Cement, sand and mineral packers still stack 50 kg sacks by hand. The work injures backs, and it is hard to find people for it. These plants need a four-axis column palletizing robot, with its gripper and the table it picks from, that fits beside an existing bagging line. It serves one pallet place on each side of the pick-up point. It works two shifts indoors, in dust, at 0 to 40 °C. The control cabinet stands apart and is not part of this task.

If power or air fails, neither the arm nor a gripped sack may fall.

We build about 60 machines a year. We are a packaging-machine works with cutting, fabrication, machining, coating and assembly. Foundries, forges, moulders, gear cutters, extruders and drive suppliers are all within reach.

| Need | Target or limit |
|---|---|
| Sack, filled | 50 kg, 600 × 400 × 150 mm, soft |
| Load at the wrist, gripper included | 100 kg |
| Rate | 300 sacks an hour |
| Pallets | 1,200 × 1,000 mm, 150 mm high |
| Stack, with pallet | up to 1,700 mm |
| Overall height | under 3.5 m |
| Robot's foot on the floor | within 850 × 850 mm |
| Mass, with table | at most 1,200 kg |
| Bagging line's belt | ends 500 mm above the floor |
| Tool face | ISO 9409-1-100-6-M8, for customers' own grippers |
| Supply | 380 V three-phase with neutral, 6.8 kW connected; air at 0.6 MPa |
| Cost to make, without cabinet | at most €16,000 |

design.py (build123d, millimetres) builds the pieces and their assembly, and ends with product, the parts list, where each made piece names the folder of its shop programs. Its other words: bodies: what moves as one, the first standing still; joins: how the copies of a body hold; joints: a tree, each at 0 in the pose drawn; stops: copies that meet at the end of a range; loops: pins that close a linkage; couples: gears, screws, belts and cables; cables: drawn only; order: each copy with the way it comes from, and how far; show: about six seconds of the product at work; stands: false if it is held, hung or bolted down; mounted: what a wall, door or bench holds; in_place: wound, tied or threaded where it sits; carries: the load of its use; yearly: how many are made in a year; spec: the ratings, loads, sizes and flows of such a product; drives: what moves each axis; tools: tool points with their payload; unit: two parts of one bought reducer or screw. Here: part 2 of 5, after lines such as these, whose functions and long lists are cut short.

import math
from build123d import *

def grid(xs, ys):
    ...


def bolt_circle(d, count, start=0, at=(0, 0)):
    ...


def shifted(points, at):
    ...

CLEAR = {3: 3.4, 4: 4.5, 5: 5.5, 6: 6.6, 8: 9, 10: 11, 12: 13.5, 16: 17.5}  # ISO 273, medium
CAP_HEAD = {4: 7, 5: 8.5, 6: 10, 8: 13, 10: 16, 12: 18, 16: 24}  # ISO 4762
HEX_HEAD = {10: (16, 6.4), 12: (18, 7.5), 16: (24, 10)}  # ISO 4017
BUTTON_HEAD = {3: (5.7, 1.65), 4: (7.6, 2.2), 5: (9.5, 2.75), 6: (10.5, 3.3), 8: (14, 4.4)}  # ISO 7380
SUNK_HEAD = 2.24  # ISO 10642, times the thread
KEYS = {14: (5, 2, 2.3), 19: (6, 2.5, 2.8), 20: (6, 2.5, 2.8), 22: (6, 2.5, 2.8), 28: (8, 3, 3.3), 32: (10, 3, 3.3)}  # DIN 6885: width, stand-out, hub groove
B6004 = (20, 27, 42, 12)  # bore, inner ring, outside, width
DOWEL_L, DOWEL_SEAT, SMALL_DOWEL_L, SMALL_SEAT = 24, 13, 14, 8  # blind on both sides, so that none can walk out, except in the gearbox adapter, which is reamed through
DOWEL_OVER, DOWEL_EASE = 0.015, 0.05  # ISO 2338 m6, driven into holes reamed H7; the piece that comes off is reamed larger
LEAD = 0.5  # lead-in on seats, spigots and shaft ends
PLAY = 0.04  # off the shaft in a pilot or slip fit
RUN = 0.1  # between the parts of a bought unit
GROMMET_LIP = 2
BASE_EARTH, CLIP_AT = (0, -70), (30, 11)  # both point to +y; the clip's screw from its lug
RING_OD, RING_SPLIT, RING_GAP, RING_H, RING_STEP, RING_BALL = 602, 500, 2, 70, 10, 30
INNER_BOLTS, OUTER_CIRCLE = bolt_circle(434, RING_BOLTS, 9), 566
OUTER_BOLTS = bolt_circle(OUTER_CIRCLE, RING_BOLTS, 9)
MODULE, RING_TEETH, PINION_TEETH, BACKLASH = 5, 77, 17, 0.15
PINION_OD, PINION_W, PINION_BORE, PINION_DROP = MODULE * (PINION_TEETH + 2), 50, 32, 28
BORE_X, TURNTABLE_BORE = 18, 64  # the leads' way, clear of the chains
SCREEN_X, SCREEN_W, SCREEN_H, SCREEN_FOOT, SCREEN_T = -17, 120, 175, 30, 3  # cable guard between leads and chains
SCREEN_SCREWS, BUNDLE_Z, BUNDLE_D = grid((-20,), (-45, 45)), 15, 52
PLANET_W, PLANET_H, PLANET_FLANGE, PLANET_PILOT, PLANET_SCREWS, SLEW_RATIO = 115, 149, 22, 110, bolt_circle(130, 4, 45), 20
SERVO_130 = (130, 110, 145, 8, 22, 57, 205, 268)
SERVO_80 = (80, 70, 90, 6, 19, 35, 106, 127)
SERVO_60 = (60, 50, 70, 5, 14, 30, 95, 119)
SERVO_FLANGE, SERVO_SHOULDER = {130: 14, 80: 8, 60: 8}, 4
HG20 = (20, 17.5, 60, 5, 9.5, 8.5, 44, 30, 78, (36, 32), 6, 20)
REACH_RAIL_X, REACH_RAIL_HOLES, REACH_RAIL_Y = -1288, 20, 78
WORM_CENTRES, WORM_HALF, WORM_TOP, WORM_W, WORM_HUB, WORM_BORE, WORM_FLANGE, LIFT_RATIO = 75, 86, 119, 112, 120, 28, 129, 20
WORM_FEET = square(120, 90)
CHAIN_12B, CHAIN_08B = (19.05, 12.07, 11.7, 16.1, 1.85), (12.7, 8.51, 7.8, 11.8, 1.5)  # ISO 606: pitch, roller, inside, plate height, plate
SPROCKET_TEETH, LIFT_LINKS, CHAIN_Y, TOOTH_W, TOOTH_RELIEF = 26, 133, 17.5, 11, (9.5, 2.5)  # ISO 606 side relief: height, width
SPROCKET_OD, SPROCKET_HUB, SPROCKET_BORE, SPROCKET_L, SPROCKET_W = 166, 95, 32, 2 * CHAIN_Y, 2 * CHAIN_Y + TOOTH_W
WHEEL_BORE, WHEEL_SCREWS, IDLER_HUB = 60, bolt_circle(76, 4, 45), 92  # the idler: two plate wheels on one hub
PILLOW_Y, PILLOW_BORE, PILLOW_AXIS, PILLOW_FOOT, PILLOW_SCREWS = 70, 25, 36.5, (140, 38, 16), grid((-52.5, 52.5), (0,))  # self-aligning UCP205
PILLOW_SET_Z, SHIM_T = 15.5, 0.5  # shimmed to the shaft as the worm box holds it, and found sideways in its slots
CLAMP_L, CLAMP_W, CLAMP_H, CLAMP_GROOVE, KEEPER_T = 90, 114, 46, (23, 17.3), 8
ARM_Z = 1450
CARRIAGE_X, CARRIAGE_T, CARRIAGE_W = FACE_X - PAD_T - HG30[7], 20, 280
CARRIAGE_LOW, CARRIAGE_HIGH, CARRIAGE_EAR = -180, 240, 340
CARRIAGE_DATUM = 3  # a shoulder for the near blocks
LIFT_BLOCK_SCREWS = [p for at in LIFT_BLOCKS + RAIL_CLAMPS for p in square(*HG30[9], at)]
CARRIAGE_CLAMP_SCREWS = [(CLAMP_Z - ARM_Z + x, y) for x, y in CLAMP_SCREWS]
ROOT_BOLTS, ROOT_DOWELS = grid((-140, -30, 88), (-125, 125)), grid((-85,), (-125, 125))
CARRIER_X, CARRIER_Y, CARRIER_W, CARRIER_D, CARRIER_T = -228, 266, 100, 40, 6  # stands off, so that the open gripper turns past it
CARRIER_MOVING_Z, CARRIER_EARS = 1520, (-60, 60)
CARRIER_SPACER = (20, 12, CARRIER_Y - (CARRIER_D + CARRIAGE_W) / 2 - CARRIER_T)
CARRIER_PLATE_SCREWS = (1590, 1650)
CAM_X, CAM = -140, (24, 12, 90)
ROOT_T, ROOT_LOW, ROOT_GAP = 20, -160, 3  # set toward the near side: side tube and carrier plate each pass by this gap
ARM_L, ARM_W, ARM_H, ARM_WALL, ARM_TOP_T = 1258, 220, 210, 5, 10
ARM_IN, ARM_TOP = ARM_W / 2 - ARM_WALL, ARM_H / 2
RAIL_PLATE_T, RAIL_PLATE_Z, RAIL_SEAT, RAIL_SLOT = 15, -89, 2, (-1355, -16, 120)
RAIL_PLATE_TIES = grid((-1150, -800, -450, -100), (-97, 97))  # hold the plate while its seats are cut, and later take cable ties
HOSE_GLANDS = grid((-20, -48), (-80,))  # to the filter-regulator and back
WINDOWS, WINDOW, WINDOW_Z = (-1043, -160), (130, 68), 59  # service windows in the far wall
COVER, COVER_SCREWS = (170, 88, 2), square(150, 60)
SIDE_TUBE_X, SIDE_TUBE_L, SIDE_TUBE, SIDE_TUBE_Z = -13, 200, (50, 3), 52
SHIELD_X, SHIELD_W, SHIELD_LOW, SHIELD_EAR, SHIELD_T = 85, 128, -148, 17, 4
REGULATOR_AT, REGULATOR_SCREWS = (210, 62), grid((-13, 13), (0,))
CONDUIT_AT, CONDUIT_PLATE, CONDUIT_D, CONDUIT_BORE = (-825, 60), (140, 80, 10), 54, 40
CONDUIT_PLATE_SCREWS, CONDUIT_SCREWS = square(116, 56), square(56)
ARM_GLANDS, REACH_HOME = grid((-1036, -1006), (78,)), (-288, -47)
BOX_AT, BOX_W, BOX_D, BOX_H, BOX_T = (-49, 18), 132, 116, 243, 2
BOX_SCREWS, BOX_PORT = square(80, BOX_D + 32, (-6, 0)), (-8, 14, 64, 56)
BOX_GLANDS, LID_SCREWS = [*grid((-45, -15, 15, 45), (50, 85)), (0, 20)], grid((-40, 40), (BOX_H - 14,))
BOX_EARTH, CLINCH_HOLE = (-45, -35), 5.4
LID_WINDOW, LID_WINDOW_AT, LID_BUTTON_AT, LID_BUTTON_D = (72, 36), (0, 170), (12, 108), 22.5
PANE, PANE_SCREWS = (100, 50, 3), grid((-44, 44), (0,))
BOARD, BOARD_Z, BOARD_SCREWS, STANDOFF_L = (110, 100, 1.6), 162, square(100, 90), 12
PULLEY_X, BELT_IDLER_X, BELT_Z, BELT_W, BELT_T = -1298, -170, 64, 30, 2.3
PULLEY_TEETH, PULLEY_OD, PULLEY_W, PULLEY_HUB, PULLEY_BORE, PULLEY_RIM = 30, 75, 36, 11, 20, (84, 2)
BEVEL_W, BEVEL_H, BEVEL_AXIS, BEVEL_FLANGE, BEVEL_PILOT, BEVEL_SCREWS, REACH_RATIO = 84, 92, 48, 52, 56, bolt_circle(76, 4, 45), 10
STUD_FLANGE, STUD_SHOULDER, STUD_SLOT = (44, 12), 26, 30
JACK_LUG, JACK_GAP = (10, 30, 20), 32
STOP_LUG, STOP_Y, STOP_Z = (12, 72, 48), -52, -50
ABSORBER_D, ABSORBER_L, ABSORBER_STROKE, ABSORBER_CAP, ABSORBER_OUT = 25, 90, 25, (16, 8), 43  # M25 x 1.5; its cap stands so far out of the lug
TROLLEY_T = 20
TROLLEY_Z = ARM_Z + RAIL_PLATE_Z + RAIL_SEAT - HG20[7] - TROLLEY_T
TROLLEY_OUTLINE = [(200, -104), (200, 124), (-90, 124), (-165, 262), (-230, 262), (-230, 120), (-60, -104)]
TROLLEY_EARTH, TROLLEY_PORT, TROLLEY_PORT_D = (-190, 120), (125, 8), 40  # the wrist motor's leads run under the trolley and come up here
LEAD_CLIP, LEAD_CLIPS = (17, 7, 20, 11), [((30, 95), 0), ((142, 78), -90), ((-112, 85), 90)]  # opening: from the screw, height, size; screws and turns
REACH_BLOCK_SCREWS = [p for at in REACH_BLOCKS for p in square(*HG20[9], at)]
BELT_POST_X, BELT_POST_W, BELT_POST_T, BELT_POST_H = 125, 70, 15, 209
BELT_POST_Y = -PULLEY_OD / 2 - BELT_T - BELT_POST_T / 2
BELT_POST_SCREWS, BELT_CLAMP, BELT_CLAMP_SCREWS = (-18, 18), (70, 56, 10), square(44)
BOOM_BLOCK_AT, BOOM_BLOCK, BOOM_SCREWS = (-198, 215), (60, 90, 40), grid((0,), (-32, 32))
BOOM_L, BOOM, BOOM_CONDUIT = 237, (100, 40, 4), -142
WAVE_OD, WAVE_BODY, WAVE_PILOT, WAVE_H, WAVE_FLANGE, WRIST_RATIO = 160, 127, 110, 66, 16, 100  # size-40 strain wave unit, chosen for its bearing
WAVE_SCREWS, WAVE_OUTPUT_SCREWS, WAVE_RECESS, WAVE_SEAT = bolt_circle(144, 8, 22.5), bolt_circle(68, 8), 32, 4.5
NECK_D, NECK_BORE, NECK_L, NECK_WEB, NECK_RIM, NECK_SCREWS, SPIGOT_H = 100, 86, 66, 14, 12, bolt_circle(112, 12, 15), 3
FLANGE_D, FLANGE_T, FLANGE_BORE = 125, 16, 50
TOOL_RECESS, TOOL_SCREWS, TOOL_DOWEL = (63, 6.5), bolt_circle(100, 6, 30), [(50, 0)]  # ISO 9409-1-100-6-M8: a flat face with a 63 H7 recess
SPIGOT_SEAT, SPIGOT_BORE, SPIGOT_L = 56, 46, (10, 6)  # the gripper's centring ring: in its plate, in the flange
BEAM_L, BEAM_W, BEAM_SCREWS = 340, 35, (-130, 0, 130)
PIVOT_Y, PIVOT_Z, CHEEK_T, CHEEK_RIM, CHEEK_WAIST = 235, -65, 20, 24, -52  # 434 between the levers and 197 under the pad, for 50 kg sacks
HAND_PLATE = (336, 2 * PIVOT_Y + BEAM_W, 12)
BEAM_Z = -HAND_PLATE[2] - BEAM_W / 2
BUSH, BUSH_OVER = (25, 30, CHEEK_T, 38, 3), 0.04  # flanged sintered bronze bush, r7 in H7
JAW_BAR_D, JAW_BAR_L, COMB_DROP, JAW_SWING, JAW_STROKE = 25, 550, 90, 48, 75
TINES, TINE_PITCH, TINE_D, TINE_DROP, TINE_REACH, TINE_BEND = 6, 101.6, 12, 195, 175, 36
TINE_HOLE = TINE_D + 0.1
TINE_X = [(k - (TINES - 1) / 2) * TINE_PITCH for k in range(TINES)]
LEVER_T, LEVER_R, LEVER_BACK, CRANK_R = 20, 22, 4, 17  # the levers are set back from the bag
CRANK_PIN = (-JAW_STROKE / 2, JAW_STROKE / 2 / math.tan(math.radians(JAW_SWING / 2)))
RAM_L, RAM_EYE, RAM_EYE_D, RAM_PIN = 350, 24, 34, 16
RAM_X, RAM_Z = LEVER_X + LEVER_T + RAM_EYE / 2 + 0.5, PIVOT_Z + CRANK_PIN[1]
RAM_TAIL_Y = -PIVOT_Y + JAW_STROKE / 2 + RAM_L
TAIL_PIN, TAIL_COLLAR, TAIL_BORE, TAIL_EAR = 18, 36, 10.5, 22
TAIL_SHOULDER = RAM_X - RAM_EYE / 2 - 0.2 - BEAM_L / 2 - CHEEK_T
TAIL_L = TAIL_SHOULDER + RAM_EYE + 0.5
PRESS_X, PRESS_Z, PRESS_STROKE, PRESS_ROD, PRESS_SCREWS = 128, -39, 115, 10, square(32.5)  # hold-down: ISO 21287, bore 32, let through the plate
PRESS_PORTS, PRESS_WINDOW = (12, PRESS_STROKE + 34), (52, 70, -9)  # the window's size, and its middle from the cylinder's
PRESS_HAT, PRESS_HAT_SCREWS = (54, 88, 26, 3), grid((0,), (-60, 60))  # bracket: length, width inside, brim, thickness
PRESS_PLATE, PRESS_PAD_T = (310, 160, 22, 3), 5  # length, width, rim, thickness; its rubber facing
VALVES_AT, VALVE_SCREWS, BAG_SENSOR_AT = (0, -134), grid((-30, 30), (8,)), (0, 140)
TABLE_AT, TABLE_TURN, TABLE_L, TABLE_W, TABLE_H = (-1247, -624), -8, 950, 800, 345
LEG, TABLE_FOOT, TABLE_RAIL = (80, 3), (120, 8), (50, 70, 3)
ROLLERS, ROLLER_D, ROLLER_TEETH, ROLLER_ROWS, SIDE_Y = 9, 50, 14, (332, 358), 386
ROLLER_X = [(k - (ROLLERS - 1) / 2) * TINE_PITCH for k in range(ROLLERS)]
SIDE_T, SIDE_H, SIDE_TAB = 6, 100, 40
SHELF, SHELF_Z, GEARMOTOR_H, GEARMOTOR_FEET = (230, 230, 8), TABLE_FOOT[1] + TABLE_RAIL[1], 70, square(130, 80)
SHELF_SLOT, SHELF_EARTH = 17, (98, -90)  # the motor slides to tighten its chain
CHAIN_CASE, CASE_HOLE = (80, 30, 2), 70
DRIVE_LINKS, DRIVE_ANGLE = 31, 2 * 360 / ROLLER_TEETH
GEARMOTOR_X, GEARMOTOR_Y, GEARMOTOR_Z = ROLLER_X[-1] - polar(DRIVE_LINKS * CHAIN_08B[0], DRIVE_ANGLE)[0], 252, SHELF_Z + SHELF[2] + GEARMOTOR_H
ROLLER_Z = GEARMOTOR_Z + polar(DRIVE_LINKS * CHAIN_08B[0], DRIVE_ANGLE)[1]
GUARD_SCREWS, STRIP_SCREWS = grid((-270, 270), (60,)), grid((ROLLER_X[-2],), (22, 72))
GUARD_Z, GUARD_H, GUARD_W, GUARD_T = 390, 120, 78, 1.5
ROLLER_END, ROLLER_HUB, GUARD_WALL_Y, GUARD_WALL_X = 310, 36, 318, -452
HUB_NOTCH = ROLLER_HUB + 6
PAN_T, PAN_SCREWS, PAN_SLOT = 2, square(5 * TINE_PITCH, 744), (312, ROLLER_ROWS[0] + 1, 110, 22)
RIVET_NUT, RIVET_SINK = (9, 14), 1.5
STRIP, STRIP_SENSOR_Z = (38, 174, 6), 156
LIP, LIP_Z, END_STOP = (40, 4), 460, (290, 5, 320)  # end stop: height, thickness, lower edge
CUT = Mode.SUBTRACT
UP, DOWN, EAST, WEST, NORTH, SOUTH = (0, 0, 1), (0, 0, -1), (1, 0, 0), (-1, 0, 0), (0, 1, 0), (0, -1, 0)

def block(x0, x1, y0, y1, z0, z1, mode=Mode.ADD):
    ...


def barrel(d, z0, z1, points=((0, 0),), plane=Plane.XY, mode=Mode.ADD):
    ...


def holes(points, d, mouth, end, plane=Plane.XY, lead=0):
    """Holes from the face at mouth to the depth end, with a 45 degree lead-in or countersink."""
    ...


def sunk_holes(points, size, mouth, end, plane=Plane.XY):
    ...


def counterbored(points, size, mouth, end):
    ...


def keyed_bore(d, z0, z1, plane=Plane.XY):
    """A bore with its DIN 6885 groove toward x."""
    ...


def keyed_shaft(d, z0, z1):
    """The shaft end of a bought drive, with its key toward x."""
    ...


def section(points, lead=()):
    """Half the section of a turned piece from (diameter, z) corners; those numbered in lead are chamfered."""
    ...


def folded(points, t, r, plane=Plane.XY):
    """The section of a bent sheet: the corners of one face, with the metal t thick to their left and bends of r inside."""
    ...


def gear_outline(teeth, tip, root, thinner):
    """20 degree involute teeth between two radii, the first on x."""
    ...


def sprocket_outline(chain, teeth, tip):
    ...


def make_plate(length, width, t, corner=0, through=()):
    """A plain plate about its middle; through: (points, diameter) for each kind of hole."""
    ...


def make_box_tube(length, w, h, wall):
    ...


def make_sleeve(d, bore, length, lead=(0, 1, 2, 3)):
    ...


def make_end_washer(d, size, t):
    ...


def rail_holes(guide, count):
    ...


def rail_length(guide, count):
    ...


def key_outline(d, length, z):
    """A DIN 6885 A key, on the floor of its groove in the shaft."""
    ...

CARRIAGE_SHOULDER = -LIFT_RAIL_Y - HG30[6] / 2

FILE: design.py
def make_carriage_plate():
    """Faced on both sides."""
    with BuildPart() as plate:
        with BuildSketch() as outline:
            with Locations(((CARRIAGE_LOW + CARRIAGE_HIGH) / 2, 0)):
                Rectangle(CARRIAGE_HIGH - CARRIAGE_LOW, CARRIAGE_W)
            with Locations((CARRIAGE_EAR / 2, 0)):
                Rectangle(CARRIAGE_EAR, CLAMP_W + 16)
            fillet(outline.vertices(), 8)
        extrude(amount=CARRIAGE_T)
        extrude(outline.sketch, -CARRIAGE_DATUM)
        block(CARRIAGE_LOW, CARRIAGE_EAR, CARRIAGE_SHOULDER, CARRIAGE_W / 2, -CARRIAGE_DATUM, 0, CUT)
        counterbored([*LIFT_BLOCK_SCREWS, *CARRIAGE_CLAMP_SCREWS], 8, CARRIAGE_T, 0)
        holes(ROOT_BOLTS, 12, CARRIAGE_T, -CARRIAGE_DATUM)
        holes(ROOT_DOWELS, 10, CARRIAGE_T, CARRIAGE_T - DOWEL_SEAT, lead=LEAD)
        holes([(z - ARM_Z, CARRIAGE_T / 2) for z in CARRIER_PLATE_SCREWS], 8, -CARRIAGE_W / 2, 18 - CARRIAGE_W / 2, Plane.XZ)
    return plate.part


CARRIER_TAB = CARRIAGE_X - CARRIAGE_T / 2 - CARRIER_X


def make_carrier_plate():
    """Carries the moving end of the cable carrier and the lift's limit sensor."""
    left, right, tall = CARRIER_EARS[0] - 14, CAM_X - CARRIER_X + 16, CARRIER_PLATE_SCREWS[1] - CARRIER_MOVING_Z + 16
    with BuildPart() as plate:
        with BuildSketch() as outline:
            with Locations(((left + right) / 2, 0)):
                Rectangle(right - left, 70)
            with Locations((CARRIER_TAB, tall / 2)):
                Rectangle(30, tall)
            fillet(outline.vertices(), 5)
        extrude(amount=CARRIER_T)
        holes([(CARRIER_TAB, z - CARRIER_MOVING_Z) for z in CARRIER_PLATE_SCREWS], CLEAR[8], CARRIER_T, 0)
        holes(grid(CARRIER_EARS, (0,)), 6, CARRIER_T, 0)
        holes([(CAM_X - CARRIER_X, 0)], 12, CARRIER_T, 0)  # M12 x 1
    return plate.part


def make_carrier_spacer():
    return make_sleeve(*CARRIER_SPACER, ())


# ======== Arm


def make_root_plate():
    with BuildPart() as plate:
        with BuildSketch():
            with Locations(((ROOT_LOW + ARM_TOP) / 2, -ROOT_GAP)):
                RectangleRounded(ARM_TOP - ROOT_LOW, CARRIAGE_W, 5)
        extrude(amount=ROOT_T)
        holes([(ARM_TOP - ARM_TOP_T - STUD_FLANGE[1] / 2 - 1, 0)], 13, ROOT_T, 0)  # the belt's jack screw goes in here; later a key sets it through the service window
        holes(ROOT_BOLTS, CLEAR[12], ROOT_T, 0)
        holes(ROOT_DOWELS, 10 + DOWEL_EASE, 0, DOWEL_SEAT, lead=LEAD)
    return plate.part


def arm_outline():
    with BuildSketch() as outline:
        Rectangle(ARM_L, 2 * ARM_IN, align=(Align.MAX, Align.CENTER))
        with Locations((-ARM_L, 0)):
            Circle(ARM_IN)
    return outline.sketch


def make_arm_top():
    t = ARM_TOP_T
    with BuildPart() as top:
        extrude(arm_outline(), t)
        with BuildSketch():
            with Locations((BELT_IDLER_X, 0)):
                SlotOverall(STUD_SLOT, CLEAR[10])
            with Locations(*shifted([BOX_PORT[:2]], BOX_AT)):
                RectangleRounded(*BOX_PORT[2:], 10)
        extrude(amount=t, mode=CUT)
        holes([(PULLEY_X, 0)], BEVEL_PILOT, t, 0, lead=LEAD)
        holes(shifted(BEVEL_SCREWS, (PULLEY_X, 0)), CLEAR[6], t, 0)
        holes([CONDUIT_AT], CONDUIT_BORE, t, 0)
        holes([*shifted(CONDUIT_PLATE_SCREWS, CONDUIT_AT), *shifted(BOX_SCREWS, BOX_AT)], 6, t, 0)
        holes(shifted([BOX_EARTH], BOX_AT), 5, t, 0)
        holes(ARM_GLANDS, 16, t, 0)  # M16 x 1.5
        holes([REACH_HOME], 12, t, 0)  # M12 x 1
    return top.part


REACH_RAIL_SCREWS = [p for side in (-1, 1) for p in shifted(rail_holes(HG20, REACH_RAIL_HOLES), (REACH_RAIL_X, side * REACH_RAIL_Y))]
REACH_RAIL_L = rail_length(HG20, REACH_RAIL_HOLES)
RAIL_SEAT_W, RAIL_SEAT_L, RAIL_SEAT_R = HG20[0] + 1, REACH_RAIL_L + 14, 7


def make_rail_plate():
    """Lies with its two rail seats downward."""
    with BuildPart() as plate:
        extrude(arm_outline(), RAIL_PLATE_T)
        with BuildSketch():
            with Locations((sum(RAIL_SLOT[:2]) / 2, 0)):
                SlotOverall(RAIL_SLOT[1] - RAIL_SLOT[0], RAIL_SLOT[2])
        extrude(amount=RAIL_PLATE_T, mode=CUT)
        with BuildSketch():
            with Locations(*grid((REACH_RAIL_X + REACH_RAIL_L / 2,), (-REACH_RAIL_Y, REACH_RAIL_Y))):
                RectangleRounded(RAIL_SEAT_L, RAIL_SEAT_W, RAIL_SEAT_R)
        extrude(amount=RAIL_SEAT, mode=CUT)
        holes(REACH_RAIL_SCREWS, 5, RAIL_PLATE_T, 0)
        holes(RAIL_PLATE_TIES, CLEAR[5], RAIL_PLATE_T, 0)
        holes(HOSE_GLANDS, 16, 0, RAIL_PLATE_T)  # M16 x 1.5
    return plate.part


def make_near_wall():
    return make_plate(ARM_L, ARM_H, ARM_WALL)


def make_far_wall():
    centres = [(x + ARM_L / 2, WINDOW_Z) for x in WINDOWS]
    with BuildPart() as wall:
        with BuildSketch():
            Rectangle(ARM_L, ARM_H)
            with Locations(*centres):
                RectangleRounded(*WINDOW, 10, mode=CUT)
        extrude(amount=ARM_WALL)
        holes([p for at in centres for p in shifted(COVER_SCREWS, at)], 5, ARM_WALL, 0)
    return wall.part


def make_arm_nose():
    with BuildPart() as nose:
        with BuildSketch():
            Circle(ARM_W / 2)
            Circle(ARM_IN, mode=CUT)
            Rectangle(ARM_W, ARM_W, align=(Align.MIN, Align.CENTER), mode=CUT)
        extrude(amount=ARM_H / 2, both=True)
    return nose.part


def make_service_cover():
    return make_plate(*COVER, 8, [(COVER_SCREWS, CLEAR[5])])


STOP_HOLE = (STOP_Y + ARM_IN - STOP_LUG[1] / 2, STOP_Z - RAIL_PLATE_Z - RAIL_PLATE_T - STOP_LUG[2] / 2)


def make_stop_lug():
    return make_plate(STOP_LUG[1], STOP_LUG[2], STOP_LUG[0], through=[([STOP_HOLE], ABSORBER_D)])


def make_jack_lug():
    return make_plate(JACK_LUG[1], JACK_LUG[2], JACK_LUG[0], through=[([(0, (JACK_LUG[2] - STUD_FLANGE[1]) / 2 - 1)], CLEAR[6])])


def make_side_tube():
    return make_box_tube(SIDE_TUBE_L, SIDE_TUBE[0], *SIDE_TUBE)


def make_side_shield():
    """Hangs from the side tube and carries the filter-regulator; x and y as the arm's x and z."""
    high, right = SIDE_TUBE_Z + SIDE_TUBE[0] / 2, SHIELD_X + SHIELD_W
    with BuildPart() as shield:
        with BuildSketch() as outline:
            Polygon((SHIELD_X, SHIELD_LOW), (right, SHIELD_LOW), (right, high - 50), (right + SHIELD_EAR, high - 33), (right + SHIELD_EAR, high), (SHIELD_X, high), align=None)
            fillet(outline.vertices().group_by(Axis.Y)[0].sort_by(Axis.X)[-1], 40)
            fillet(outline.vertices().group_by(Axis.Y)[0].sort_by(Axis.X)[0], 10)
        extrude(amount=SHIELD_T)
        holes(shifted(REGULATOR_SCREWS, REGULATOR_AT), 4, SHIELD_T, 0)
    return shield.part


def make_conduit_plate():
    return make_plate(*CONDUIT_PLATE, 6, [([(0, 0)], CONDUIT_BORE), (CONDUIT_PLATE_SCREWS, CLEAR[6]), (CONDUIT_SCREWS, 5)])


STUD_DROP = ARM_TOP - ARM_TOP_T - BELT_Z - PULLEY_W / 2
STUD_L = STUD_DROP + PULLEY_W + 0.1
STUD_TAPS = (22, 18, 14)


def make_idler_stud():
    with BuildPart() as stud:
        d, (flange, t) = B6004[0], STUD_FLANGE
        revolve(section([(0, 0), (flange, 0), (flange, -t), (STUD_SHOULDER, -t), (STUD_SHOULDER, -STUD_DROP), (d, -STUD_DROP), (d, -STUD_L), (0, -STUD_L)], (1, 6)), Axis.Z)
        holes([(0, 0)], 10, 0, -STUD_TAPS[0])
        holes([(0, 0)], 6, -STUD_L, STUD_TAPS[1] - STUD_L)
        holes([(0, -t / 2 - 1)], 6, flange / 2, flange / 2 - STUD_TAPS[2], Plane.YZ)
    return stud.part


def make_pulley_washer():
    return make_end_washer(26, 6, 4)


# ======== Junction box: about the middle of its floor, the lid toward -y


def make_box_floor():
    with BuildPart() as floor:
        with BuildSketch():
            RectangleRounded(BOX_W, BOX_D + 52, 4)
            with Locations(BOX_PORT[:2]):
                RectangleRounded(*BOX_PORT[2:], 10, mode=CUT)
        extrude(amount=BOX_T)
        holes(BOX_SCREWS, CLEAR[6], BOX_T, 0)
        holes([BOX_EARTH], CLEAR[5], BOX_T, 0)
    return floor.part


def make_box_shell():
    w, d = BOX_W / 2, BOX_D / 2
    with BuildPart() as shell:
        extrude(folded([(w, -d), (w, d), (-w, d), (-w, -d)], BOX_T, BOX_T), BOX_H - BOX_T, dir=UP)
        for points, size in ((BOX_GLANDS, 16.2), (LID_SCREWS, CLINCH_HOLE), (shifted(BOARD_SCREWS, (0, BOARD_Z)), 4.2)):
            holes(points, size, -d, BOX_T - d, Plane.XZ)
    return shell.part


def make_box_lid():
    """Foot, front, top and a lip over the back, in one strip."""
    d, top, t = BOX_D / 2, BOX_H - BOX_T, BOX_T
    with BuildPart() as lid:
        extrude(folded([(-d - 26, 0), (-d, 0), (-d, top + t), (d, top + t), (d, top - 22)], t, t, Plane.YZ), BOX_W / 2, both=True)
        with BuildSketch(Plane.XZ.offset(d)):
            with Locations(LID_WINDOW_AT):
                RectangleRounded(*LID_WINDOW, 3)
        extrude(amount=t, mode=CUT)
        holes([LID_BUTTON_AT], LID_BUTTON_D, d + t, d, Plane.XZ)
        holes(shifted(PANE_SCREWS, LID_WINDOW_AT), 3, d + t, d, Plane.XZ)
        holes(LID_SCREWS, CLEAR[4], -d - t, -d, Plane.XZ)
        holes([p for p in BOX_SCREWS if p[1] < 0], CLEAR[6], t, 0)
    return lid.part


def make_box_pane():
    return make_plate(*PANE, 4, [(PANE_SCREWS, CLEAR[3])])


def make_io_board():
    return make_plate(*BOARD, through=[(BOARD_SCREWS, 3.2)])


# ======== Trolley and wrist


def make_trolley():
    t = TROLLEY_T
    with BuildPart() as plate:
        with BuildSketch() as outline:
            Polygon(*TROLLEY_OUTLINE, align=None)
            fillet(outline.vertices(), 8)
        extrude(amount=t)
        holes([(0, 0)], SERVO_60[1], t, 0, lead=LEAD)
        holes([(0, 0)], WAVE_PILOT, 0, WAVE_SEAT, lead=LEAD)
        holes(bolt_circle(SERVO_60[2], 4, 45), 5, t, t - 12)
        holes([TROLLEY_PORT], TROLLEY_PORT_D, t, 0)
        holes([TROLLEY_EARTH, *[at for at, _ in LEAD_CLIPS]], 5, 0, t)
        holes(REACH_BLOCK_SCREWS, CLEAR[5], t, 0)
        holes([(BELT_POST_X + x, BELT_POST_Y) for x in BELT_POST_SCREWS], CLEAR[8], t, 0)
        holes([*WAVE_SCREWS, *shifted(BOOM_SCREWS, BOOM_BLOCK_AT)], 8, 0, t)
    return plate.part


BELT_POST_CLAMP = ARM_Z + BELT_Z - TROLLEY_Z - TROLLEY_T


def make_belt_post():
    with BuildPart() as post:
        with BuildSketch():
            Rectangle(BELT_POST_W, BELT_POST_T)
        extrude(amount=BELT_POST_H)
        holes(grid(BELT_POST_SCREWS, (0,)), 8, 0, 22)
        holes(shifted(BELT_CLAMP_SCREWS, (0, BELT_POST_CLAMP)), 6, BELT_POST_T / 2, -BELT_POST_T / 2, Plane.XZ)
    return post.part


def make_boom_block():
    return make_plate(*BOOM_BLOCK, through=[(BOOM_SCREWS, CLEAR[8])])


BOOM_END = BOOM_BLOCK[0] / 2


def make_conduit_boom():
    """Takes the conduit's end; the leads come out of it at the wrist. About its screws, z from its top."""
    w, h, wall = BOOM
    with BuildPart() as boom:
        with BuildSketch(Plane.YZ.offset(BOOM_END)):
            with Locations((0, -h / 2)):
                Rectangle(w, h)
                Rectangle(w - 2 * wall, h - 2 * wall, mode=CUT)
        extrude(amount=-BOOM_L)
        at = (BOOM_END + BOOM_CONDUIT, 0)
        holes([at], CONDUIT_BORE, 0, -wall)
        holes(shifted(CONDUIT_SCREWS, at), CLEAR[5], 0, -wall)
        holes(BOOM_SCREWS, CLEAR[8], 0, -wall)
        holes(BOOM_SCREWS, 15, -h, wall - h)  # for the driver
    return boom.part


NECK_OUTLINE = [(0, NECK_L + SPIGOT_H), (WAVE_RECESS - PLAY, NECK_L + SPIGOT_H), (WAVE_RECESS - PLAY, NECK_L), (NECK_D, NECK_L), (NECK_D, NECK_RIM),
                (FLANGE_D, NECK_RIM), (FLANGE_D, 0), (NECK_BORE, 0), (NECK_BORE, NECK_L - NECK_WEB), (0, NECK_L - NECK_WEB)]
NECK_LEADS = (1, 3, 5, 7)


def make_wrist_neck():
    """A cup that is screwed to the reducer's output from inside; the tool flange closes it."""
    with BuildPart() as neck:
        revolve(section(NECK_OUTLINE, NECK_LEADS), Axis.Z)
        holes(WAVE_OUTPUT_SCREWS, CLEAR[10], NECK_L, NECK_L - NECK_WEB)
        holes(NECK_SCREWS, 6, 0, NECK_RIM)
    return neck.part


FLANGE_OUTLINE = [(FLANGE_BORE, FLANGE_T + SPIGOT_H), (NECK_BORE - RUN, FLANGE_T + SPIGOT_H), (NECK_BORE - RUN, FLANGE_T), (FLANGE_D, FLANGE_T), (FLANGE_D, 0),
                  (TOOL_RECESS[0], 0), TOOL_RECESS, (FLANGE_BORE, TOOL_RECESS[1])]
FLANGE_LEADS = (1, 4, 5)


def make_wrist_flange():
    with BuildPart() as flange:
        revolve(section(FLANGE_OUTLINE, FLANGE_LEADS), Axis.Z)
        counterbored(NECK_SCREWS, 6, 0, FLANGE_T)
        holes(TOOL_SCREWS, 8, 0, FLANGE_T)
        holes(TOOL_DOWEL, 8, 0, SMALL_SEAT, lead=LEAD)
    return flange.part


# ======== Gripper

PRESS_AT = grid((-PRESS_X, PRESS_X), (0,))
PRESS_HOLES = [p for at in PRESS_AT for p in shifted(PRESS_SCREWS, at)]
HAT_HOLES = [p for at in PRESS_AT for p in shifted(PRESS_HAT_SCREWS, at)]
BEAM_HOLES = grid(BEAM_SCREWS, (-PIVOT_Y, PIVOT_Y))


SPIGOT_OUTLINE = [(SPIGOT_BORE, -SPIGOT_L[0]), (SPIGOT_SEAT - PLAY, -SPIGOT_L[0]), (SPIGOT_SEAT - PLAY, 0),
                  (TOOL_RECESS[0] - PLAY, 0), (TOOL_RECESS[0] - PLAY, SPIGOT_L[1]), (SPIGOT_BORE, SPIGOT_L[1])]


def make_tool_spigot():
    """Centres the gripper; it lies captive between plate and flange."""
    with BuildPart() as ring:
        revolve(section(SPIGOT_OUTLINE, (1, 4)), Axis.Z)
    return ring.part


def make_gripper_plate():
    t = HAND_PLATE[2]
    with BuildPart() as plate:
        with BuildSketch():
            RectangleRounded(*HAND_PLATE[:2], 6)
            with Locations(*shifted(PRESS_AT, (0, PRESS_WINDOW[2]))):
                RectangleRounded(*PRESS_WINDOW[:2], 6, mode=CUT)
        extrude(amount=t)
        holes([(0, 0)], SPIGOT_SEAT, t, 0, lead=LEAD)
        holes(TOOL_DOWEL, 8 + DOWEL_EASE, t, t - SMALL_SEAT, lead=LEAD)
        holes([*TOOL_SCREWS, *BEAM_HOLES], CLEAR[8], t, 0)
        holes(HAT_HOLES, 6, t, 0)
        holes(shifted(VALVE_SCREWS, VALVES_AT), CLEAR[5], t, 0)
        holes([BAG_SENSOR_AT], 18, t, 0)  # M18 x 1
    return plate.part


def make_gripper_beam():
    with BuildPart() as beam:
        with BuildSketch(Plane.YZ):
            Rectangle(BEAM_W, BEAM_W)
        extrude(amount=BEAM_L / 2, both=True)
        holes(grid(BEAM_SCREWS, (0,)), 8, BEAM_W / 2, -4)
        for end in (-1, 1):
            holes([(0, 0)], 10, end * BEAM_L / 2, end * (BEAM_L / 2 - 27), Plane.YZ)
    return beam.part


CHEEK_PIVOTS, CHEEK_SCREWS = grid((-PIVOT_Y, PIVOT_Y), (PIVOT_Z,)), grid((-PIVOT_Y, PIVOT_Y), (BEAM_Z,))


def make_gripper_cheek():
    """x and y as the gripper's y and z; the ear takes a cylinder's tail."""
    end, low, inner, top = PIVOT_Y + CHEEK_RIM, PIVOT_Z - CHEEK_RIM, PIVOT_Y - CHEEK_RIM, RAM_Z + TAIL_EAR
    with BuildPart() as cheek:
        with BuildSketch() as outline:
            Polygon((-end, low), (-inner, low), (-inner, CHEEK_WAIST), (inner, CHEEK_WAIST), (inner, low), (end, low), (end, 0), (RAM_TAIL_Y + 3 * TAIL_EAR, 0),
                    (RAM_TAIL_Y + TAIL_EAR, top), (RAM_TAIL_Y - TAIL_EAR, top), (RAM_TAIL_Y - TAIL_EAR, 0), (-end, 0), align=None)
            fillet(outline.vertices(), 12)
        extrude(amount=CHEEK_T)
        holes(CHEEK_PIVOTS, BUSH[1], CHEEK_T, 0, lead=LEAD)
        sunk_holes(CHEEK_SCREWS, 10, CHEEK_T, 0)
        holes([(RAM_TAIL_Y, RAM_Z)], 10, CHEEK_T, 0)
    return cheek.part


def make_jaw_bar():
    """Two to a jaw: the pivot shaft and the comb bar."""
    d = JAW_BAR_D - PLAY
    with BuildPart() as bar:
        revolve(section([(0, -JAW_BAR_L / 2), (d, -JAW_BAR_L / 2), (d, JAW_BAR_L / 2), (0, JAW_BAR_L / 2)], (1, 2)), Axis.Z)
        holes(grid((0,), TINE_X), TINE_HOLE, d / 2, -d / 2, Plane.XZ)
        holes(grid((0,), TINE_X), 6, d / 2, 0, Plane.YZ)
    return bar.part


def make_lever(crank):
    bores = [(0, 0), (0, -COMB_DROP)]
    with BuildPart() as lever:
        with BuildSketch():
            SlotCenterPoint((-LEVER_BACK, -COMB_DROP / 2), (-LEVER_BACK, 0), 2 * LEVER_R)
            if crank:
                SlotCenterPoint((CRANK_PIN[0] / 2, CRANK_PIN[1] / 2), CRANK_PIN, 2 * CRANK_R)
        extrude(amount=LEVER_T)
        holes(bores, JAW_BAR_D, LEVER_T, 0, lead=LEAD)
        holes([(y, LEVER_T / 2) for _, y in bores], 6, -LEVER_R - LEVER_BACK, 0, Plane.YZ)
        if crank:
            holes([CRANK_PIN], 12, LEVER_T, 0)
    return lever.part


def make_jaw_crank():
    return make_lever(True)


def make_jaw_lever():
    return make_lever(False)


TINE_TOP = JAW_BAR_D / 2


def make_tine():
    with BuildPart() as tine:
        with BuildLine(Plane.YZ):
            FilletPolyline((0, TINE_TOP), (0, -TINE_DROP), (TINE_REACH, -TINE_DROP), radius=TINE_BEND)
        with BuildSketch(Plane.XY.offset(TINE_TOP)):
            Circle(TINE_D / 2)
        sweep()
        chamfer([f.edge() for f in tine.faces().filter_by(GeomType.PLANE)], 1)
    return tine.part


TAIL_OUTLINE = [(TAIL_BORE, TAIL_L), (TAIL_PIN - PLAY, TAIL_L), (TAIL_PIN - PLAY, TAIL_SHOULDER), (TAIL_COLLAR, TAIL_SHOULDER), (TAIL_COLLAR, 0), (TAIL_BORE, 0)]


def make_cylinder_pivot():
    """Its collar is screwed hard to the cheek; the cylinder's tail swings on its journal."""
    with BuildPart() as pivot:
        revolve(section(TAIL_OUTLINE, (1,)), Axis.Z)
    return pivot.part


def make_press_plate():
    length, w, rim, t = PRESS_PLATE
    with BuildPart() as plate:
        extrude(folded([(-w / 2, rim), (-w / 2, 0), (w / 2, 0), (w / 2, rim)], t, 4, Plane.YZ), length / 2, both=True)
        holes(PRESS_AT, CLEAR[8], t, 0)
    return plate.part


def make_press_pad():
    length, w, _, _ = PRESS_PLATE
    return make_plate(length - 4, w - 16, PRESS_PAD_T, 8, [(PRESS_AT, 20)])


def make_press_bracket():
    """Hangs under the gripper's plate; a hold-down cylinder stands on its floor, at z = 0."""
    length, w, brim, t = PRESS_HAT
    top, wall = -HAND_PLATE[2] - PRESS_Z - t, w / 2 + t
    with BuildPart() as bracket:
        hat = [(-wall - brim, top), (-wall, top), (-wall, -t), (wall, -t), (wall, top), (wall + brim, top)]
        extrude(folded(hat, t, t, Plane.YZ), length / 2, both=True)
        holes([(0, 0)], 16, 0, -t)
        holes(PRESS_SCREWS, CLEAR[6], 0, -t)
        holes(PRESS_HAT_SCREWS, CLEAR[6], top + t, top)
    return bracket.part


# ======== Pick table

LEG_L, LONG_RAIL_L, CROSS_RAIL_L = TABLE_H - TABLE_FOOT[1], TABLE_L - 2 * LEG[0], TABLE_W - 2 * LEG[0]
LONG_RAIL_Y, CROSS_RAIL_X = (TABLE_W - TABLE_RAIL[0]) / 2 - LEG[1], (TABLE_L - TABLE_RAIL[0]) / 2 - LEG[1]


def make_table_leg():
    return make_box_tube(LEG_L, LEG[0], *LEG)


def make_table_foot():
    return make_plate(TABLE_FOOT[0] + 10, LEG[0] + 16, TABLE_FOOT[1], 6, [([(TABLE_FOOT[0] / 2 - 14, 0)], CLEAR[12]), ([(-17, 0)], 10)])


def make_lower_rail():
    return make_box_tube(LONG_RAIL_L, *TABLE_RAIL)


def make_upper_rail():
    with BuildPart() as rail:
        add(make_lower_rail())
        holes(grid({x for x, _ in PAN_SCREWS}, (0,)), RIVET_NUT[0], TABLE_RAIL[1] / 2, 0, lead=RIVET_SINK)
    return rail.part


def make_cross_rail():
    return make_box_tube(CROSS_RAIL_L, *TABLE_RAIL)


def make_table_side():
    """A tab holds each roller, and the tines pass between the tabs."""
    axles = grid(ROLLER_X, (ROLLER_Z - TABLE_H,))
    with BuildPart() as side:
        with BuildSketch():
            Rectangle(TABLE_L, SIDE_H, align=(Align.CENTER, Align.MIN))
            with Locations(*shifted(axles, (0, -20))):
                SlotCenterToCenter(40, SIDE_TAB, rotation=90)
        extrude(amount=SIDE_T)
        holes(axles, CLEAR[8], SIDE_T, 0)
        holes([*GUARD_SCREWS, *STRIP_SCREWS], 6, SIDE_T, 0)
    return side.part


def make_table_lip():
    with BuildPart() as lip:
        with BuildSketch(Plane.YZ):
            Rectangle(LIP[0], LIP[1], align=Align.MIN)
            Rectangle(LIP[1], LIP[0], align=Align.MIN)
        extrude(amount=SIDE_Y + SIDE_T, both=True)
    return lip.part


def make_end_stop():
    return make_plate(2 * (SIDE_Y + SIDE_T), *END_STOP[:2], 10)


SHELF_Y = LONG_RAIL_Y + TABLE_RAIL[0] / 2 - 8 - SHELF[1] / 2


def make_motor_shelf():
    with BuildPart() as shelf:
        with BuildSketch():
            RectangleRounded(*SHELF[:2], 6)
            with Locations(*shifted(GEARMOTOR_FEET, (0, GEARMOTOR_Y - SHELF_Y))):
                SlotOverall(SHELF_SLOT, CLEAR[8], mode=CUT)
        extrude(amount=SHELF[2])
        holes([SHELF_EARTH], 5, SHELF[2], 0)
    return shelf.part


CASE_MITRE = 90 - DRIVE_ANGLE
CASE_ENDS = [z / math.sin(math.radians(DRIVE_ANGLE)) for z in (-GEARMOTOR_H, TABLE_H - GEARMOTOR_Z)]


def make_chain_case():
    """Shuts the motor's chain in, from shelf to pan; x along the chain from the motor's shaft."""
    w, h, wall = CHAIN_CASE
    slant = w / 2 * math.tan(math.radians(CASE_MITRE))
    with BuildPart() as case:
        add(make_box_tube(2 * (CASE_ENDS[1] + w), w, h, wall))
        with BuildSketch():
            Polygon((CASE_ENDS[0] - slant, -w / 2), (CASE_ENDS[1] - slant, -w / 2), (CASE_ENDS[1] + slant, w / 2), (CASE_ENDS[0] + slant, w / 2), align=None)
        extrude(amount=h, both=True, mode=Mode.INTERSECT)
        holes([(0, 0)], CASE_HOLE, -h / 2, 0)
    return case.part


def make_table_pan():
    with BuildPart() as pan:
        with BuildSketch():
            Rectangle(TABLE_L - 12, 2 * SIDE_Y - 10)
            with Locations(PAN_SLOT[:2]):
                RectangleRounded(*PAN_SLOT[2:], 6, mode=CUT)
        extrude(amount=PAN_T)
        holes(PAN_SCREWS, CLEAR[6], PAN_T, 0)
    return pan.part


def make_guard_wall():
    """Stands on the pan between rollers and chains, and closes the guard's upstream end."""
    tall, axle = GUARD_Z + GUARD_H - TABLE_H - PAN_T - 5, ROLLER_Z - TABLE_H - PAN_T
    with BuildPart() as wall:
        extrude(folded([(GUARD_WALL_X, SIDE_Y - 2), (GUARD_WALL_X, GUARD_WALL_Y), (TABLE_L / 2 - 6, GUARD_WALL_Y)], PAN_T, PAN_T), tall, dir=UP)
        with BuildSketch(Plane.XZ.offset(-GUARD_WALL_Y)):
            with Locations(*grid(ROLLER_X, (tall,))):
                SlotCenterToCenter(2 * (tall - axle), HUB_NOTCH, rotation=90)
        extrude(amount=-PAN_T, mode=CUT)
    return wall.part


def make_chain_guard():
    """Lifts straight off; y from the outside of the far side plate."""
    t, axle = GUARD_T, ROLLER_Z - GUARD_Z
    with BuildPart() as guard:
        hood = [(t, 0), (t, GUARD_H), (-GUARD_W, GUARD_H), (-GUARD_W, axle)]
        extrude(folded(hood, t, t, Plane.YZ), TABLE_L / 2 - 2, both=True)
        with BuildSketch(Plane.XZ):
            with Locations(*grid(ROLLER_X, (0,))):
                SlotCenterToCenter(2 * axle, 18, rotation=90)  # over the axle screws
        extrude(amount=-t, mode=CUT)
        holes(grid(ROLLER_X, (axle,)), HUB_NOTCH, GUARD_W, GUARD_W - t, Plane.XZ)
        holes(shifted(GUARD_SCREWS, (0, TABLE_H - GUARD_Z)), CLEAR[6], 0, -t, Plane.XZ)
    return guard.part

def make_sensor_strip():
    w, h, t = STRIP
    with BuildPart() as strip:
        with BuildSketch():
            with Locations((0, h / 2 + 3)):
                RectangleRounded(w, h, 10)
        extrude(amount=t)
        holes([(0, z) for _, z in STRIP_SCREWS], CLEAR[6], t, 0)
        holes([(0, ROLLER_Z - TABLE_H)], 16, t, 0)
        holes([(0, STRIP_SENSOR_Z)], 18, t, 0)  # M18 x 1
    return strip.part


# ======== Bought parts


def key_socket(size, top):
    with BuildSketch(Plane.XY.offset(top)) as socket:
        RegularPolygon(0.36 * size, 6, major_radius=False)
    return socket.sketch


def make_cap_screw(size, length):
    head = CAP_HEAD[size]
    with BuildPart() as screw:
        revolve(section([(0, -length), (size, -length), (size, 0), (head, 0), (head, size), (0, size)], (1, 4)), Axis.Z)
        extrude(key_socket(size, size), -0.55 * size, mode=CUT)
    return screw.part


def make_hex_bolt(size, length):
    with BuildPart() as bolt:
        with BuildSketch():
            RegularPolygon(HEX_HEAD[size][0] / 2, 6, major_radius=False)
        extrude(amount=HEX_HEAD[size][1])
        revolve(section([(0, -length), (size, -length), (size, 0), (0, 0)], (1,)), Axis.Z)
    return bolt.part


def make_button_screw(size, length):
    d, h = BUTTON_HEAD[size]
    with BuildPart() as screw:
        revolve(section([(0, -length), (size, -length), (size, 0), (d, 0), (d, 0.2 * h), (0.8 * d, 0.65 * h), (0.5 * d, h), (0, h)]), Axis.Z)
        extrude(key_socket(0.7 * size, h), -0.7 * h, mode=CUT)
    return screw.part


def make_sunk_screw(size, length):
    head = SUNK_HEAD * size
    with BuildPart() as screw:
        revolve(section([(0, -length), (size, -length), (size, (size - head) / 2), (head, 0), (0, 0)], (1,)), Axis.Z)
        extrude(key_socket(0.8 * size, 0), -0.4 * size, mode=CUT)
    return screw.part


def make_set_screw(size, length):
    with BuildPart() as screw:
        revolve(section([(0, -length), (size, -length), (size, 0), (0, 0)], (1,)), Axis.Z)
        extrude(key_socket(0.7 * size, 0), -0.4 * length, mode=CUT)
    return screw.part


def make_shoulder_screw(length):
    """ISO 7379: 16 mm shoulder, M12."""
    with BuildPart() as screw:
        d = RAM_PIN - PLAY
        revolve(section([(0, -18), (12, -18), (12, 0), (d, 0), (d, length), (24, length), (24, length + 11), (0, length + 11)], (1, 6)), Axis.Z)
        extrude(key_socket(11, length + 11), -6, mode=CUT)
    return screw.part


def make_nut(size, flats, h):
    with BuildPart() as nut:
        with BuildSketch():
            RegularPolygon(flats / 2, 6, major_radius=False)
            Circle(size / 2, mode=CUT)
        extrude(amount=h)
    return nut.part


def make_dowel(d, length):
    with BuildPart() as dowel:
        revolve(section([(0, 0), (d + DOWEL_OVER, 0), (d + DOWEL_OVER, length), (0, length)], (1, 2)), Axis.Z)
    return dowel.part


def make_key(d, length):
    width, proud, _ = KEYS[d]
    with BuildPart() as key:
        extrude(key_outline(d, length, 0), width / 2 + proud, dir=EAST)
    return key.part


def make_inner_ring(bearing):
    return make_sleeve(bearing[1], bearing[0], bearing[3], ())


def make_outer_ring(bearing):
    return make_sleeve(bearing[2], bearing[1] + 0.5, bearing[3], ())


def make_buffer(d, h, stud):
    with BuildPart() as buffer:
        revolve(section([(0, -stud - 2), (stud, -stud - 2), (stud, 0), (d, 0), (d, h - 2), (d - 4, h), (0, h)], (1,)), Axis.Z)
    return buffer.part


def make_absorber():
    """Its cap's face is on z = 0; the plunger is drawn out."""
    cap, t = ABSORBER_CAP
    body = t + ABSORBER_STROKE
    with BuildPart() as absorber:
        revolve(section([(0, 0), (cap, 0), (cap, t), (8, t), (8, body), (ABSORBER_D, body), (ABSORBER_D, body + ABSORBER_L), (0, body + ABSORBER_L)], (1, 5, 6)), Axis.Z)
    return absorber.part


def make_sensor(d, length):
    """Threaded barrel; its face is on z = 0 and its lead leaves the top."""
    with BuildPart() as sensor:
        revolve(section([(0, 0), (d, 0), (d, length - 5), (7, length - 5), (6, length), (0, length)], (1,)), Axis.Z)
    return sensor.part


def make_gland():
    with BuildPart() as gland:
        revolve(section([(10, -8), (16, -8), (16, 0), (15, 0), (15, 6), (21, 6), (21, 19), (15, 25), (10, 25)]), Axis.Z)
        with BuildSketch():
            RegularPolygon(9.5, 6, major_radius=False)
            Circle(5, mode=CUT)
        extrude(amount=3.5)
    return gland.part


def make_grommet(length, width, t, corner=0):
    """For a round, slotted or round-cornered rectangular hole in a wall t thick."""
    lip = GROMMET_LIP
    with BuildPart() as grommet:
        for grow, z0, z1, mode in ((0, 0, t, Mode.ADD), (lip, -lip, 0, Mode.ADD), (lip, t, t + lip, Mode.ADD), (-lip, -lip, t + lip, CUT)):
            with BuildSketch(Plane.XY.offset(z0)):
                if corner:
                    RectangleRounded(length + 2 * grow, width + 2 * grow, corner + grow)
                elif length > width:
                    SlotOverall(length + 2 * grow, width + 2 * grow)
                else:
                    Circle(width / 2 + grow)
            extrude(amount=z1 - z0, mode=mode)
    return grommet.part


def make_blind_grommet(d, t):
    with BuildPart() as plug:
        add(make_grommet(d, d, t))
        barrel(d, t, t + GROMMET_LIP)
    return plug.part


def make_earth_lug():
    """With the toothed washer that bites through the coat; its wire leaves toward x."""
    with BuildPart() as lug:
        barrel(10, 0, 2)
        block(0, 16, -2.5, 2.5, 0, 2)
        block(7, 16, -2.5, 2.5, 0, 5)
        holes([(0, 0)], 5.3, 2, 0)
    return lug.part


def make_earth_clip():
    """About its screw; the wire passes along x."""
    wire = [(-CLIP_AT[1], 3)]
    with BuildPart() as clip:
        barrel(10, 0, 2)
        block(-5, 5, -CLIP_AT[1] - 4, 0, 0, 2)
        block(-5, 5, -CLIP_AT[1] - 4, 4 - CLIP_AT[1], 0, 7)
        holes(wire, 4.2, 5, -5, Plane.YZ)
        holes([(0, 0)], 5.3, 2, 0)
    return clip.part


def make_lead_clip():
    """About its screw; two leads pass along x."""
    off, z, w, h = LEAD_CLIP
    with BuildPart() as clip:
        barrel(10, 0, 2)
        block(-5, 5, -off, 0, 0, 2)
        with BuildSketch(Plane.YZ):
            with Locations((-off, z)):
                SlotOverall(w + 2 * z - h, 2 * z)
                SlotOverall(w, h, mode=CUT)
        extrude(amount=5, both=True)
        holes([(0, 0)], 5.3, 2, 0)
    return clip.part


BUNDLE_BOSS = SCREEN_X - BORE_X


def make_bundle_clamp():
    with BuildPart() as clamp:
        barrel(BUNDLE_D + 8, -10, 10)
        barrel(14, BUNDLE_BOSS, 0, plane=Plane.YZ)
        block(-5, 5, -BUNDLE_D / 2 - 16, BUNDLE_D / 2 + 16, -10, 10)  # the ears that draw its halves together
        holes([(0, 0)], BUNDLE_D, 10, -10)
        holes([(0, 0)], 6, BUNDLE_BOSS, 0, Plane.YZ)
    return clamp.part


def make_clinch_nut():
    with BuildPart() as nut:
        revolve(section([(4, -0.9), (CLINCH_HOLE, -0.9), (CLINCH_HOLE, 0), (7.9, 0), (7.9, 2), (4, 2)]), Axis.Z)
    return nut.part


def make_pane_stud():
    with BuildPart() as stud:
        barrel(3, 0, 10)
    return stud.part


def make_rivet_nut():
    """As set: its collar is upset under the tube's wall."""
    (d, length), wall = RIVET_NUT, TABLE_RAIL[2]
    with BuildPart() as nut:
        revolve(section([(6.5, 0), (d + 2 * RIVET_SINK, 0), (d, -RIVET_SINK), (d, -wall), (d + 3, -wall), (d + 3, -wall - 2),
                         (d, -wall - 2), (d, -length), (6, -length), (6, -wall - 2), (6.5, -wall - 2)]), Axis.Z)
    return nut.part


def make_ring_gear():
    """The fixed, inner ring, with its row of balls."""
    with BuildPart() as ring:
        barrel(RING_SPLIT - RING_GAP, 0, RING_H)
        with Locations((0, 0, (RING_H + RING_STEP) / 2)):
            Torus(RING_SPLIT / 2, RING_BALL / 2)
        r = MODULE * RING_TEETH / 2
        extrude(gear_outline(RING_TEETH, r + 1.25 * MODULE, r - 0.8 * MODULE, 0), RING_H, dir=UP, mode=CUT)
        counterbored(INNER_BOLTS, 16, RING_H, 0)
    return ring.part


def make_outer_race():
    with BuildPart() as ring:
        revolve(section([(RING_SPLIT + RING_GAP, 0), (RING_OD, 0), (RING_OD, RING_H), (RING_SPLIT + RING_GAP, RING_H)], (1, 2)), Axis.Z)
        with Locations((0, 0, (RING_H - RING_STEP) / 2)):
            Torus(RING_SPLIT / 2, RING_BALL / 2 + RUN / 2, mode=CUT)
        holes(OUTER_BOLTS, 16, RING_H, RING_H - 34)
        for plane in (Plane.XZ, Plane.YZ):  # grease nipples
            for side in (-1, 1):
                barrel(8, side * (RING_OD / 2 - 2), side * (RING_OD / 2 + 10), [(0, (RING_H - RING_STEP) / 2)], plane)
    return ring.part


def servo_screws(servo):
    return bolt_circle(servo[2], 4, 45)


def make_servo(servo, sockets=()):
    """Case, stator and encoder; the shaft points to -z, the leads leave toward x."""
    w, spigot, _, screw, shaft, _, body, length = servo
    flange = SERVO_FLANGE[w]
    with BuildPart() as motor:
        with BuildSketch():
            RectangleRounded(w, w, 0.05 * w)
        extrude(amount=flange)
        with BuildSketch(Plane.XY.offset(flange)):
            Rectangle(w, w)
            with GridLocations(w, w, 2, 2):
                RectangleRounded(0.4 * w, 0.4 * w, 0.06 * w, mode=CUT)  # room for the screws and their driver
            if sockets:
                with GridLocations(0.2 * w, w, 3, 2):
                    Rectangle(10, 6, mode=CUT)  # cooling grooves
        extrude(amount=body - flange)
        revolve(section([(0, body), (0.86 * w, body), (0.86 * w, length - 0.08 * w), (0.7 * w, length), (0, length)]), Axis.Z)  # encoder cap
        barrel(spigot - PLAY, -3, 0)
        if sockets:
            barrel(32, 0, w / 2 + 6, grid((0,), sockets), Plane.YZ)
            barrel(23, 0, w / 2 + 18, grid((0,), sockets), Plane.YZ)  # M23 sockets
        else:
            block(0, w / 2 + 16, -11, 11, body - 42, body - 18)  # power plug
            block(0, w / 2 + 14, -9, 9, body - 2, body + 14)  # encoder plug
        holes(servo_screws(servo), CLEAR[screw], flange, 0)
        holes([(0, 0)], shaft + 3 + RUN, -3, body - 4)
        holes([(0, 0)], w / 2 + 1, 20, body - 20)
    return motor.part


def make_rotor(servo, tap=0):
    w, _, _, _, shaft, reach, body, _ = servo
    with BuildPart() as rotor:
        barrel(shaft + 3, -SERVO_SHOULDER, body - 5)
        barrel(w / 2, 20 + RUN, body - 20 - RUN)
        keyed_shaft(shaft, -reach, -SERVO_SHOULDER)
        if tap:
            holes([(0, 0)], tap, -reach, 3 * tap - reach)
    return rotor.part


def make_motor_plug():
    with BuildPart() as plug:
        revolve(section([(0, 0), (30, 0), (30, 24), (26, 26), (26, 50), (0, 50)]), Axis.Z)
        barrel(22, 0, 36, [(0, 37)], Plane.YZ)
        holes([(0, 0)], 23, 0, 12)
    return plug.part


def motor_seat(servo, face, plane=Plane.XY):
    """Pilot and tapped holes for a servo."""
    holes([(0, 0)], servo[1], face, face - 4, plane, LEAD)
    holes(servo_screws(servo), servo[3], face, face - 2 * servo[3], plane)


def make_planet_case():
    with BuildPart() as case:
        with BuildSketch():
            RectangleRounded(PLANET_W, PLANET_W, 12)
        extrude(amount=PLANET_FLANGE)
        barrel(PLANET_W - 3, 0, PLANET_H - 36)
        with BuildSketch(Plane.XY.offset(PLANET_H)):
            RectangleRounded(SERVO_130[0], SERVO_130[0], 7)
        extrude(amount=-36)
        barrel(PLANET_PILOT - PLAY, -12, 0)
        holes(PLANET_SCREWS, 10, 0, PLANET_FLANGE)
        motor_seat(SERVO_130, PLANET_H)
        holes([(0, 0)], 40 + RUN, -12, PLANET_H)
        holes([(0, 0)], 90, 25, 75)
        holes([(0, 0)], 62 + RUN, 96 - RUN, 112 + RUN)
    return case.part


def make_planet_output():
    with BuildPart() as carrier:
        barrel(88, 25 + RUN, 75 - RUN)
        barrel(40, -PINION_DROP, 30)
        keyed_shaft(PINION_BORE, -PINION_DROP - PINION_W + 1, -PINION_DROP)
        holes([(0, 0)], 20, 75, 40)
        holes([(0, 0)], 12, -PINION_DROP - PINION_W + 1, -PINION_DROP - 18)
    return carrier.part


def make_planet_sun():
    with BuildPart() as sun:
        barrel(18, 41, 80)
        barrel(40, 77, PLANET_H - 8)
        barrel(62, 96, 112)  # its bearing
        keyed_bore(SERVO_130[4], PLANET_H, PLANET_H - SERVO_130[5] - 2)
    return sun.part


WORM_AXIS = Plane.YZ.shift_origin((0, WORM_CENTRES, 0))


def make_worm_case():
    """The hollow output lies along z, the worm along x, the feet toward -y."""
    h = WORM_W / 2
    with BuildPart() as case:
        with BuildSketch():
            with Locations((0, (WORM_TOP - WORM_HALF) / 2)):
                RectangleRounded(2 * WORM_HALF, WORM_TOP + WORM_HALF, 8)
        extrude(amount=h, both=True)
        for side in (-1, 1):
            with BuildSketch(Plane.XY.offset(side * h)):  # pockets round the bearing boss
                with Locations((0, (WORM_TOP - WORM_HALF) / 2)):
                    RectangleRounded(2 * WORM_HALF - 16, WORM_TOP + WORM_HALF - 16, 6)
                Circle(70, mode=CUT)
                with Locations((0, 86)):
                    Rectangle(2 * WORM_HALF, 7, mode=CUT)
                with Locations((0, -WORM_HALF)):
                    Rectangle(2 * WORM_HALF, 46, mode=CUT)
                for turn in (-45, 45):
                    Rectangle(230, 7, rotation=turn, mode=CUT)  # ribs
            extrude(amount=-side * 12, mode=CUT)
            holes(bolt_circle(115, 8, 22.5), 8, side * h, side * (h - 14))
            holes([(0, 0)], 80, side * h, side * (h - 6))
        with BuildSketch(Plane.YZ.offset(-WORM_HALF)):  # cooling ribs
            with Locations((14, 0)), GridLocations(1, 18, 1, 4):
                Rectangle(150, 10)
        extrude(amount=4, mode=CUT)
        barrel(84, 0, WORM_FLANGE - 10, plane=WORM_AXIS)
        with BuildSketch(WORM_AXIS.offset(WORM_FLANGE)):
            RectangleRounded(SERVO_130[0], SERVO_130[0], 7)
        extrude(amount=-18)
        motor_seat(SERVO_130, WORM_FLANGE, WORM_AXIS)
        holes([(0, 0)], 40 + RUN, WORM_FLANGE, -72, WORM_AXIS)
        holes([(0, 0)], 50 + RUN, h, -h)
        holes([(0, 0)], 120, 20, -20)
        holes([(0, 0)], 62 + RUN, 54 - RUN, 70 + RUN, WORM_AXIS)
        holes(WORM_FEET, 10, WORM_HALF, WORM_HALF - 20, Plane.XZ)
    return case.part


def make_worm_wheel():
    with BuildPart() as wheel:
        barrel(50, -WORM_HUB / 2, WORM_HUB / 2)
        barrel(118, RUN - 20, 20 - RUN)
        Torus(WORM_CENTRES, 20 + RUN, mode=CUT)
        keyed_bore(WORM_BORE, WORM_HUB / 2, -WORM_HUB / 2)
        holes([(0, 0)], WORM_BORE, -WORM_HUB / 2, 0, lead=1)
    return wheel.part


def make_worm():
    with BuildPart() as worm:
        barrel(40, -71, WORM_FLANGE - 8)
        barrel(62, 54, 70)  # its thrust bearing
        keyed_bore(SERVO_130[4], WORM_FLANGE, WORM_FLANGE - SERVO_130[5] - 2)
    return worm.part


def lift_teeth():
    """A row of 12B teeth, relieved on both sides, from z = 0."""
    (high, wide), d = TOOTH_RELIEF, SPROCKET_OD + 0.2
    extrude(sprocket_outline(CHAIN_12B, SPROCKET_TEETH, SPROCKET_OD / 2), TOOTH_W, dir=UP)
    revolve(section([(0, 0), (d - 2 * high, 0), (d, wide), (d, TOOTH_W - wide), (d - 2 * high, TOOTH_W), (0, TOOTH_W)]), Axis.Z, mode=Mode.INTERSECT)


SET_SCREW_Z = (TOOTH_W + SPROCKET_L) / 2


def make_drive_sprocket():
    with BuildPart() as sprocket:
        lift_teeth()
        barrel(SPROCKET_HUB, 0, SPROCKET_L)
        keyed_bore(SPROCKET_BORE, SPROCKET_L, 0)
        holes([(0, 0)], SPROCKET_BORE, 0, SPROCKET_L, lead=1)
        holes([(0, SET_SCREW_Z)], 8, SPROCKET_HUB / 2, SPROCKET_BORE / 2, Plane.YZ)  # set screw on the key
    return sprocket.part


def make_idler_sprocket():
    with BuildPart() as wheel:
        lift_teeth()
        holes([(0, 0)], WHEEL_BORE, 0, TOOTH_W, lead=LEAD)
        holes(WHEEL_SCREWS, CLEAR[6], TOOTH_W, 0)
    return wheel.part


INSERT_D, INSERT_Z = 34, (-14.3, 19.7)


def make_pillow_housing():
    """With the insert's outer ring, which rocks in it. The shaft lies along z, the foot toward -y."""
    length, w, h = PILLOW_FOOT
    with BuildPart() as housing:
        with BuildSketch():
            Circle(34)
            Polygon((-40, -PILLOW_AXIS), (40, -PILLOW_AXIS), (34, 0), (-34, 0), align=None)
        extrude(amount=11, both=True)
        block(-length / 2, length / 2, -PILLOW_AXIS, h - PILLOW_AXIS, -w / 2, w / 2)
        barrel(8, -30, -44, plane=Plane.XZ)  # grease nipple
        with BuildSketch(Plane.XZ):
            with Locations(*PILLOW_SCREWS):
                SlotOverall(19, 13)
        extrude(amount=PILLOW_AXIS, mode=CUT)
        holes([(0, 0)], INSERT_D + RUN, w / 2, -w / 2)
        Torus(19.5, 4 + RUN / 2, mode=CUT)
    return housing.part


def make_pillow_insert():
    """The inner ring with its row of balls, and two threads for set screws."""
    with BuildPart() as ring:
        barrel(INSERT_D, *INSERT_Z)
        Torus(19.5, 4)
        holes([(0, 0)], PILLOW_BORE, *INSERT_Z, lead=LEAD)
        holes([(0, PILLOW_SET_Z)], 6, INSERT_D / 2, 0, Plane.YZ)
        holes([(0, PILLOW_SET_Z)], 6, -INSERT_D / 2, 0, Plane.XZ)
    return ring.part


BEVEL_INPUT = Plane.YZ.shift_origin((0, 0, BEVEL_AXIS))
PULLEY_DROP = ARM_TOP - BELT_Z - PULLEY_W / 2 - PULLEY_HUB


def make_bevel_case():
    with BuildPart() as case:
        with BuildSketch():
            RectangleRounded(BEVEL_W, BEVEL_W, 5)
        extrude(amount=BEVEL_H)
        with BuildSketch(BEVEL_INPUT.offset(BEVEL_FLANGE)):
            RectangleRounded(SERVO_80[0], SERVO_80[0], 4)
        extrude(amount=-12)
        barrel(BEVEL_PILOT - PLAY, -5, 0)
        holes(BEVEL_SCREWS, 6, 0, 12)
        motor_seat(SERVO_80, BEVEL_FLANGE, BEVEL_INPUT)
        holes([(0, 0)], 30 + RUN, BEVEL_FLANGE, 0, BEVEL_INPUT)
        holes([(0, 0)], 42 + RUN, 36 - RUN, 43 + RUN, BEVEL_INPUT)
        holes([(0, 0)], 25 + RUN, -5, 82)
        holes([(0, 0)], 66, 20, 32 + RUN)
    return case.part
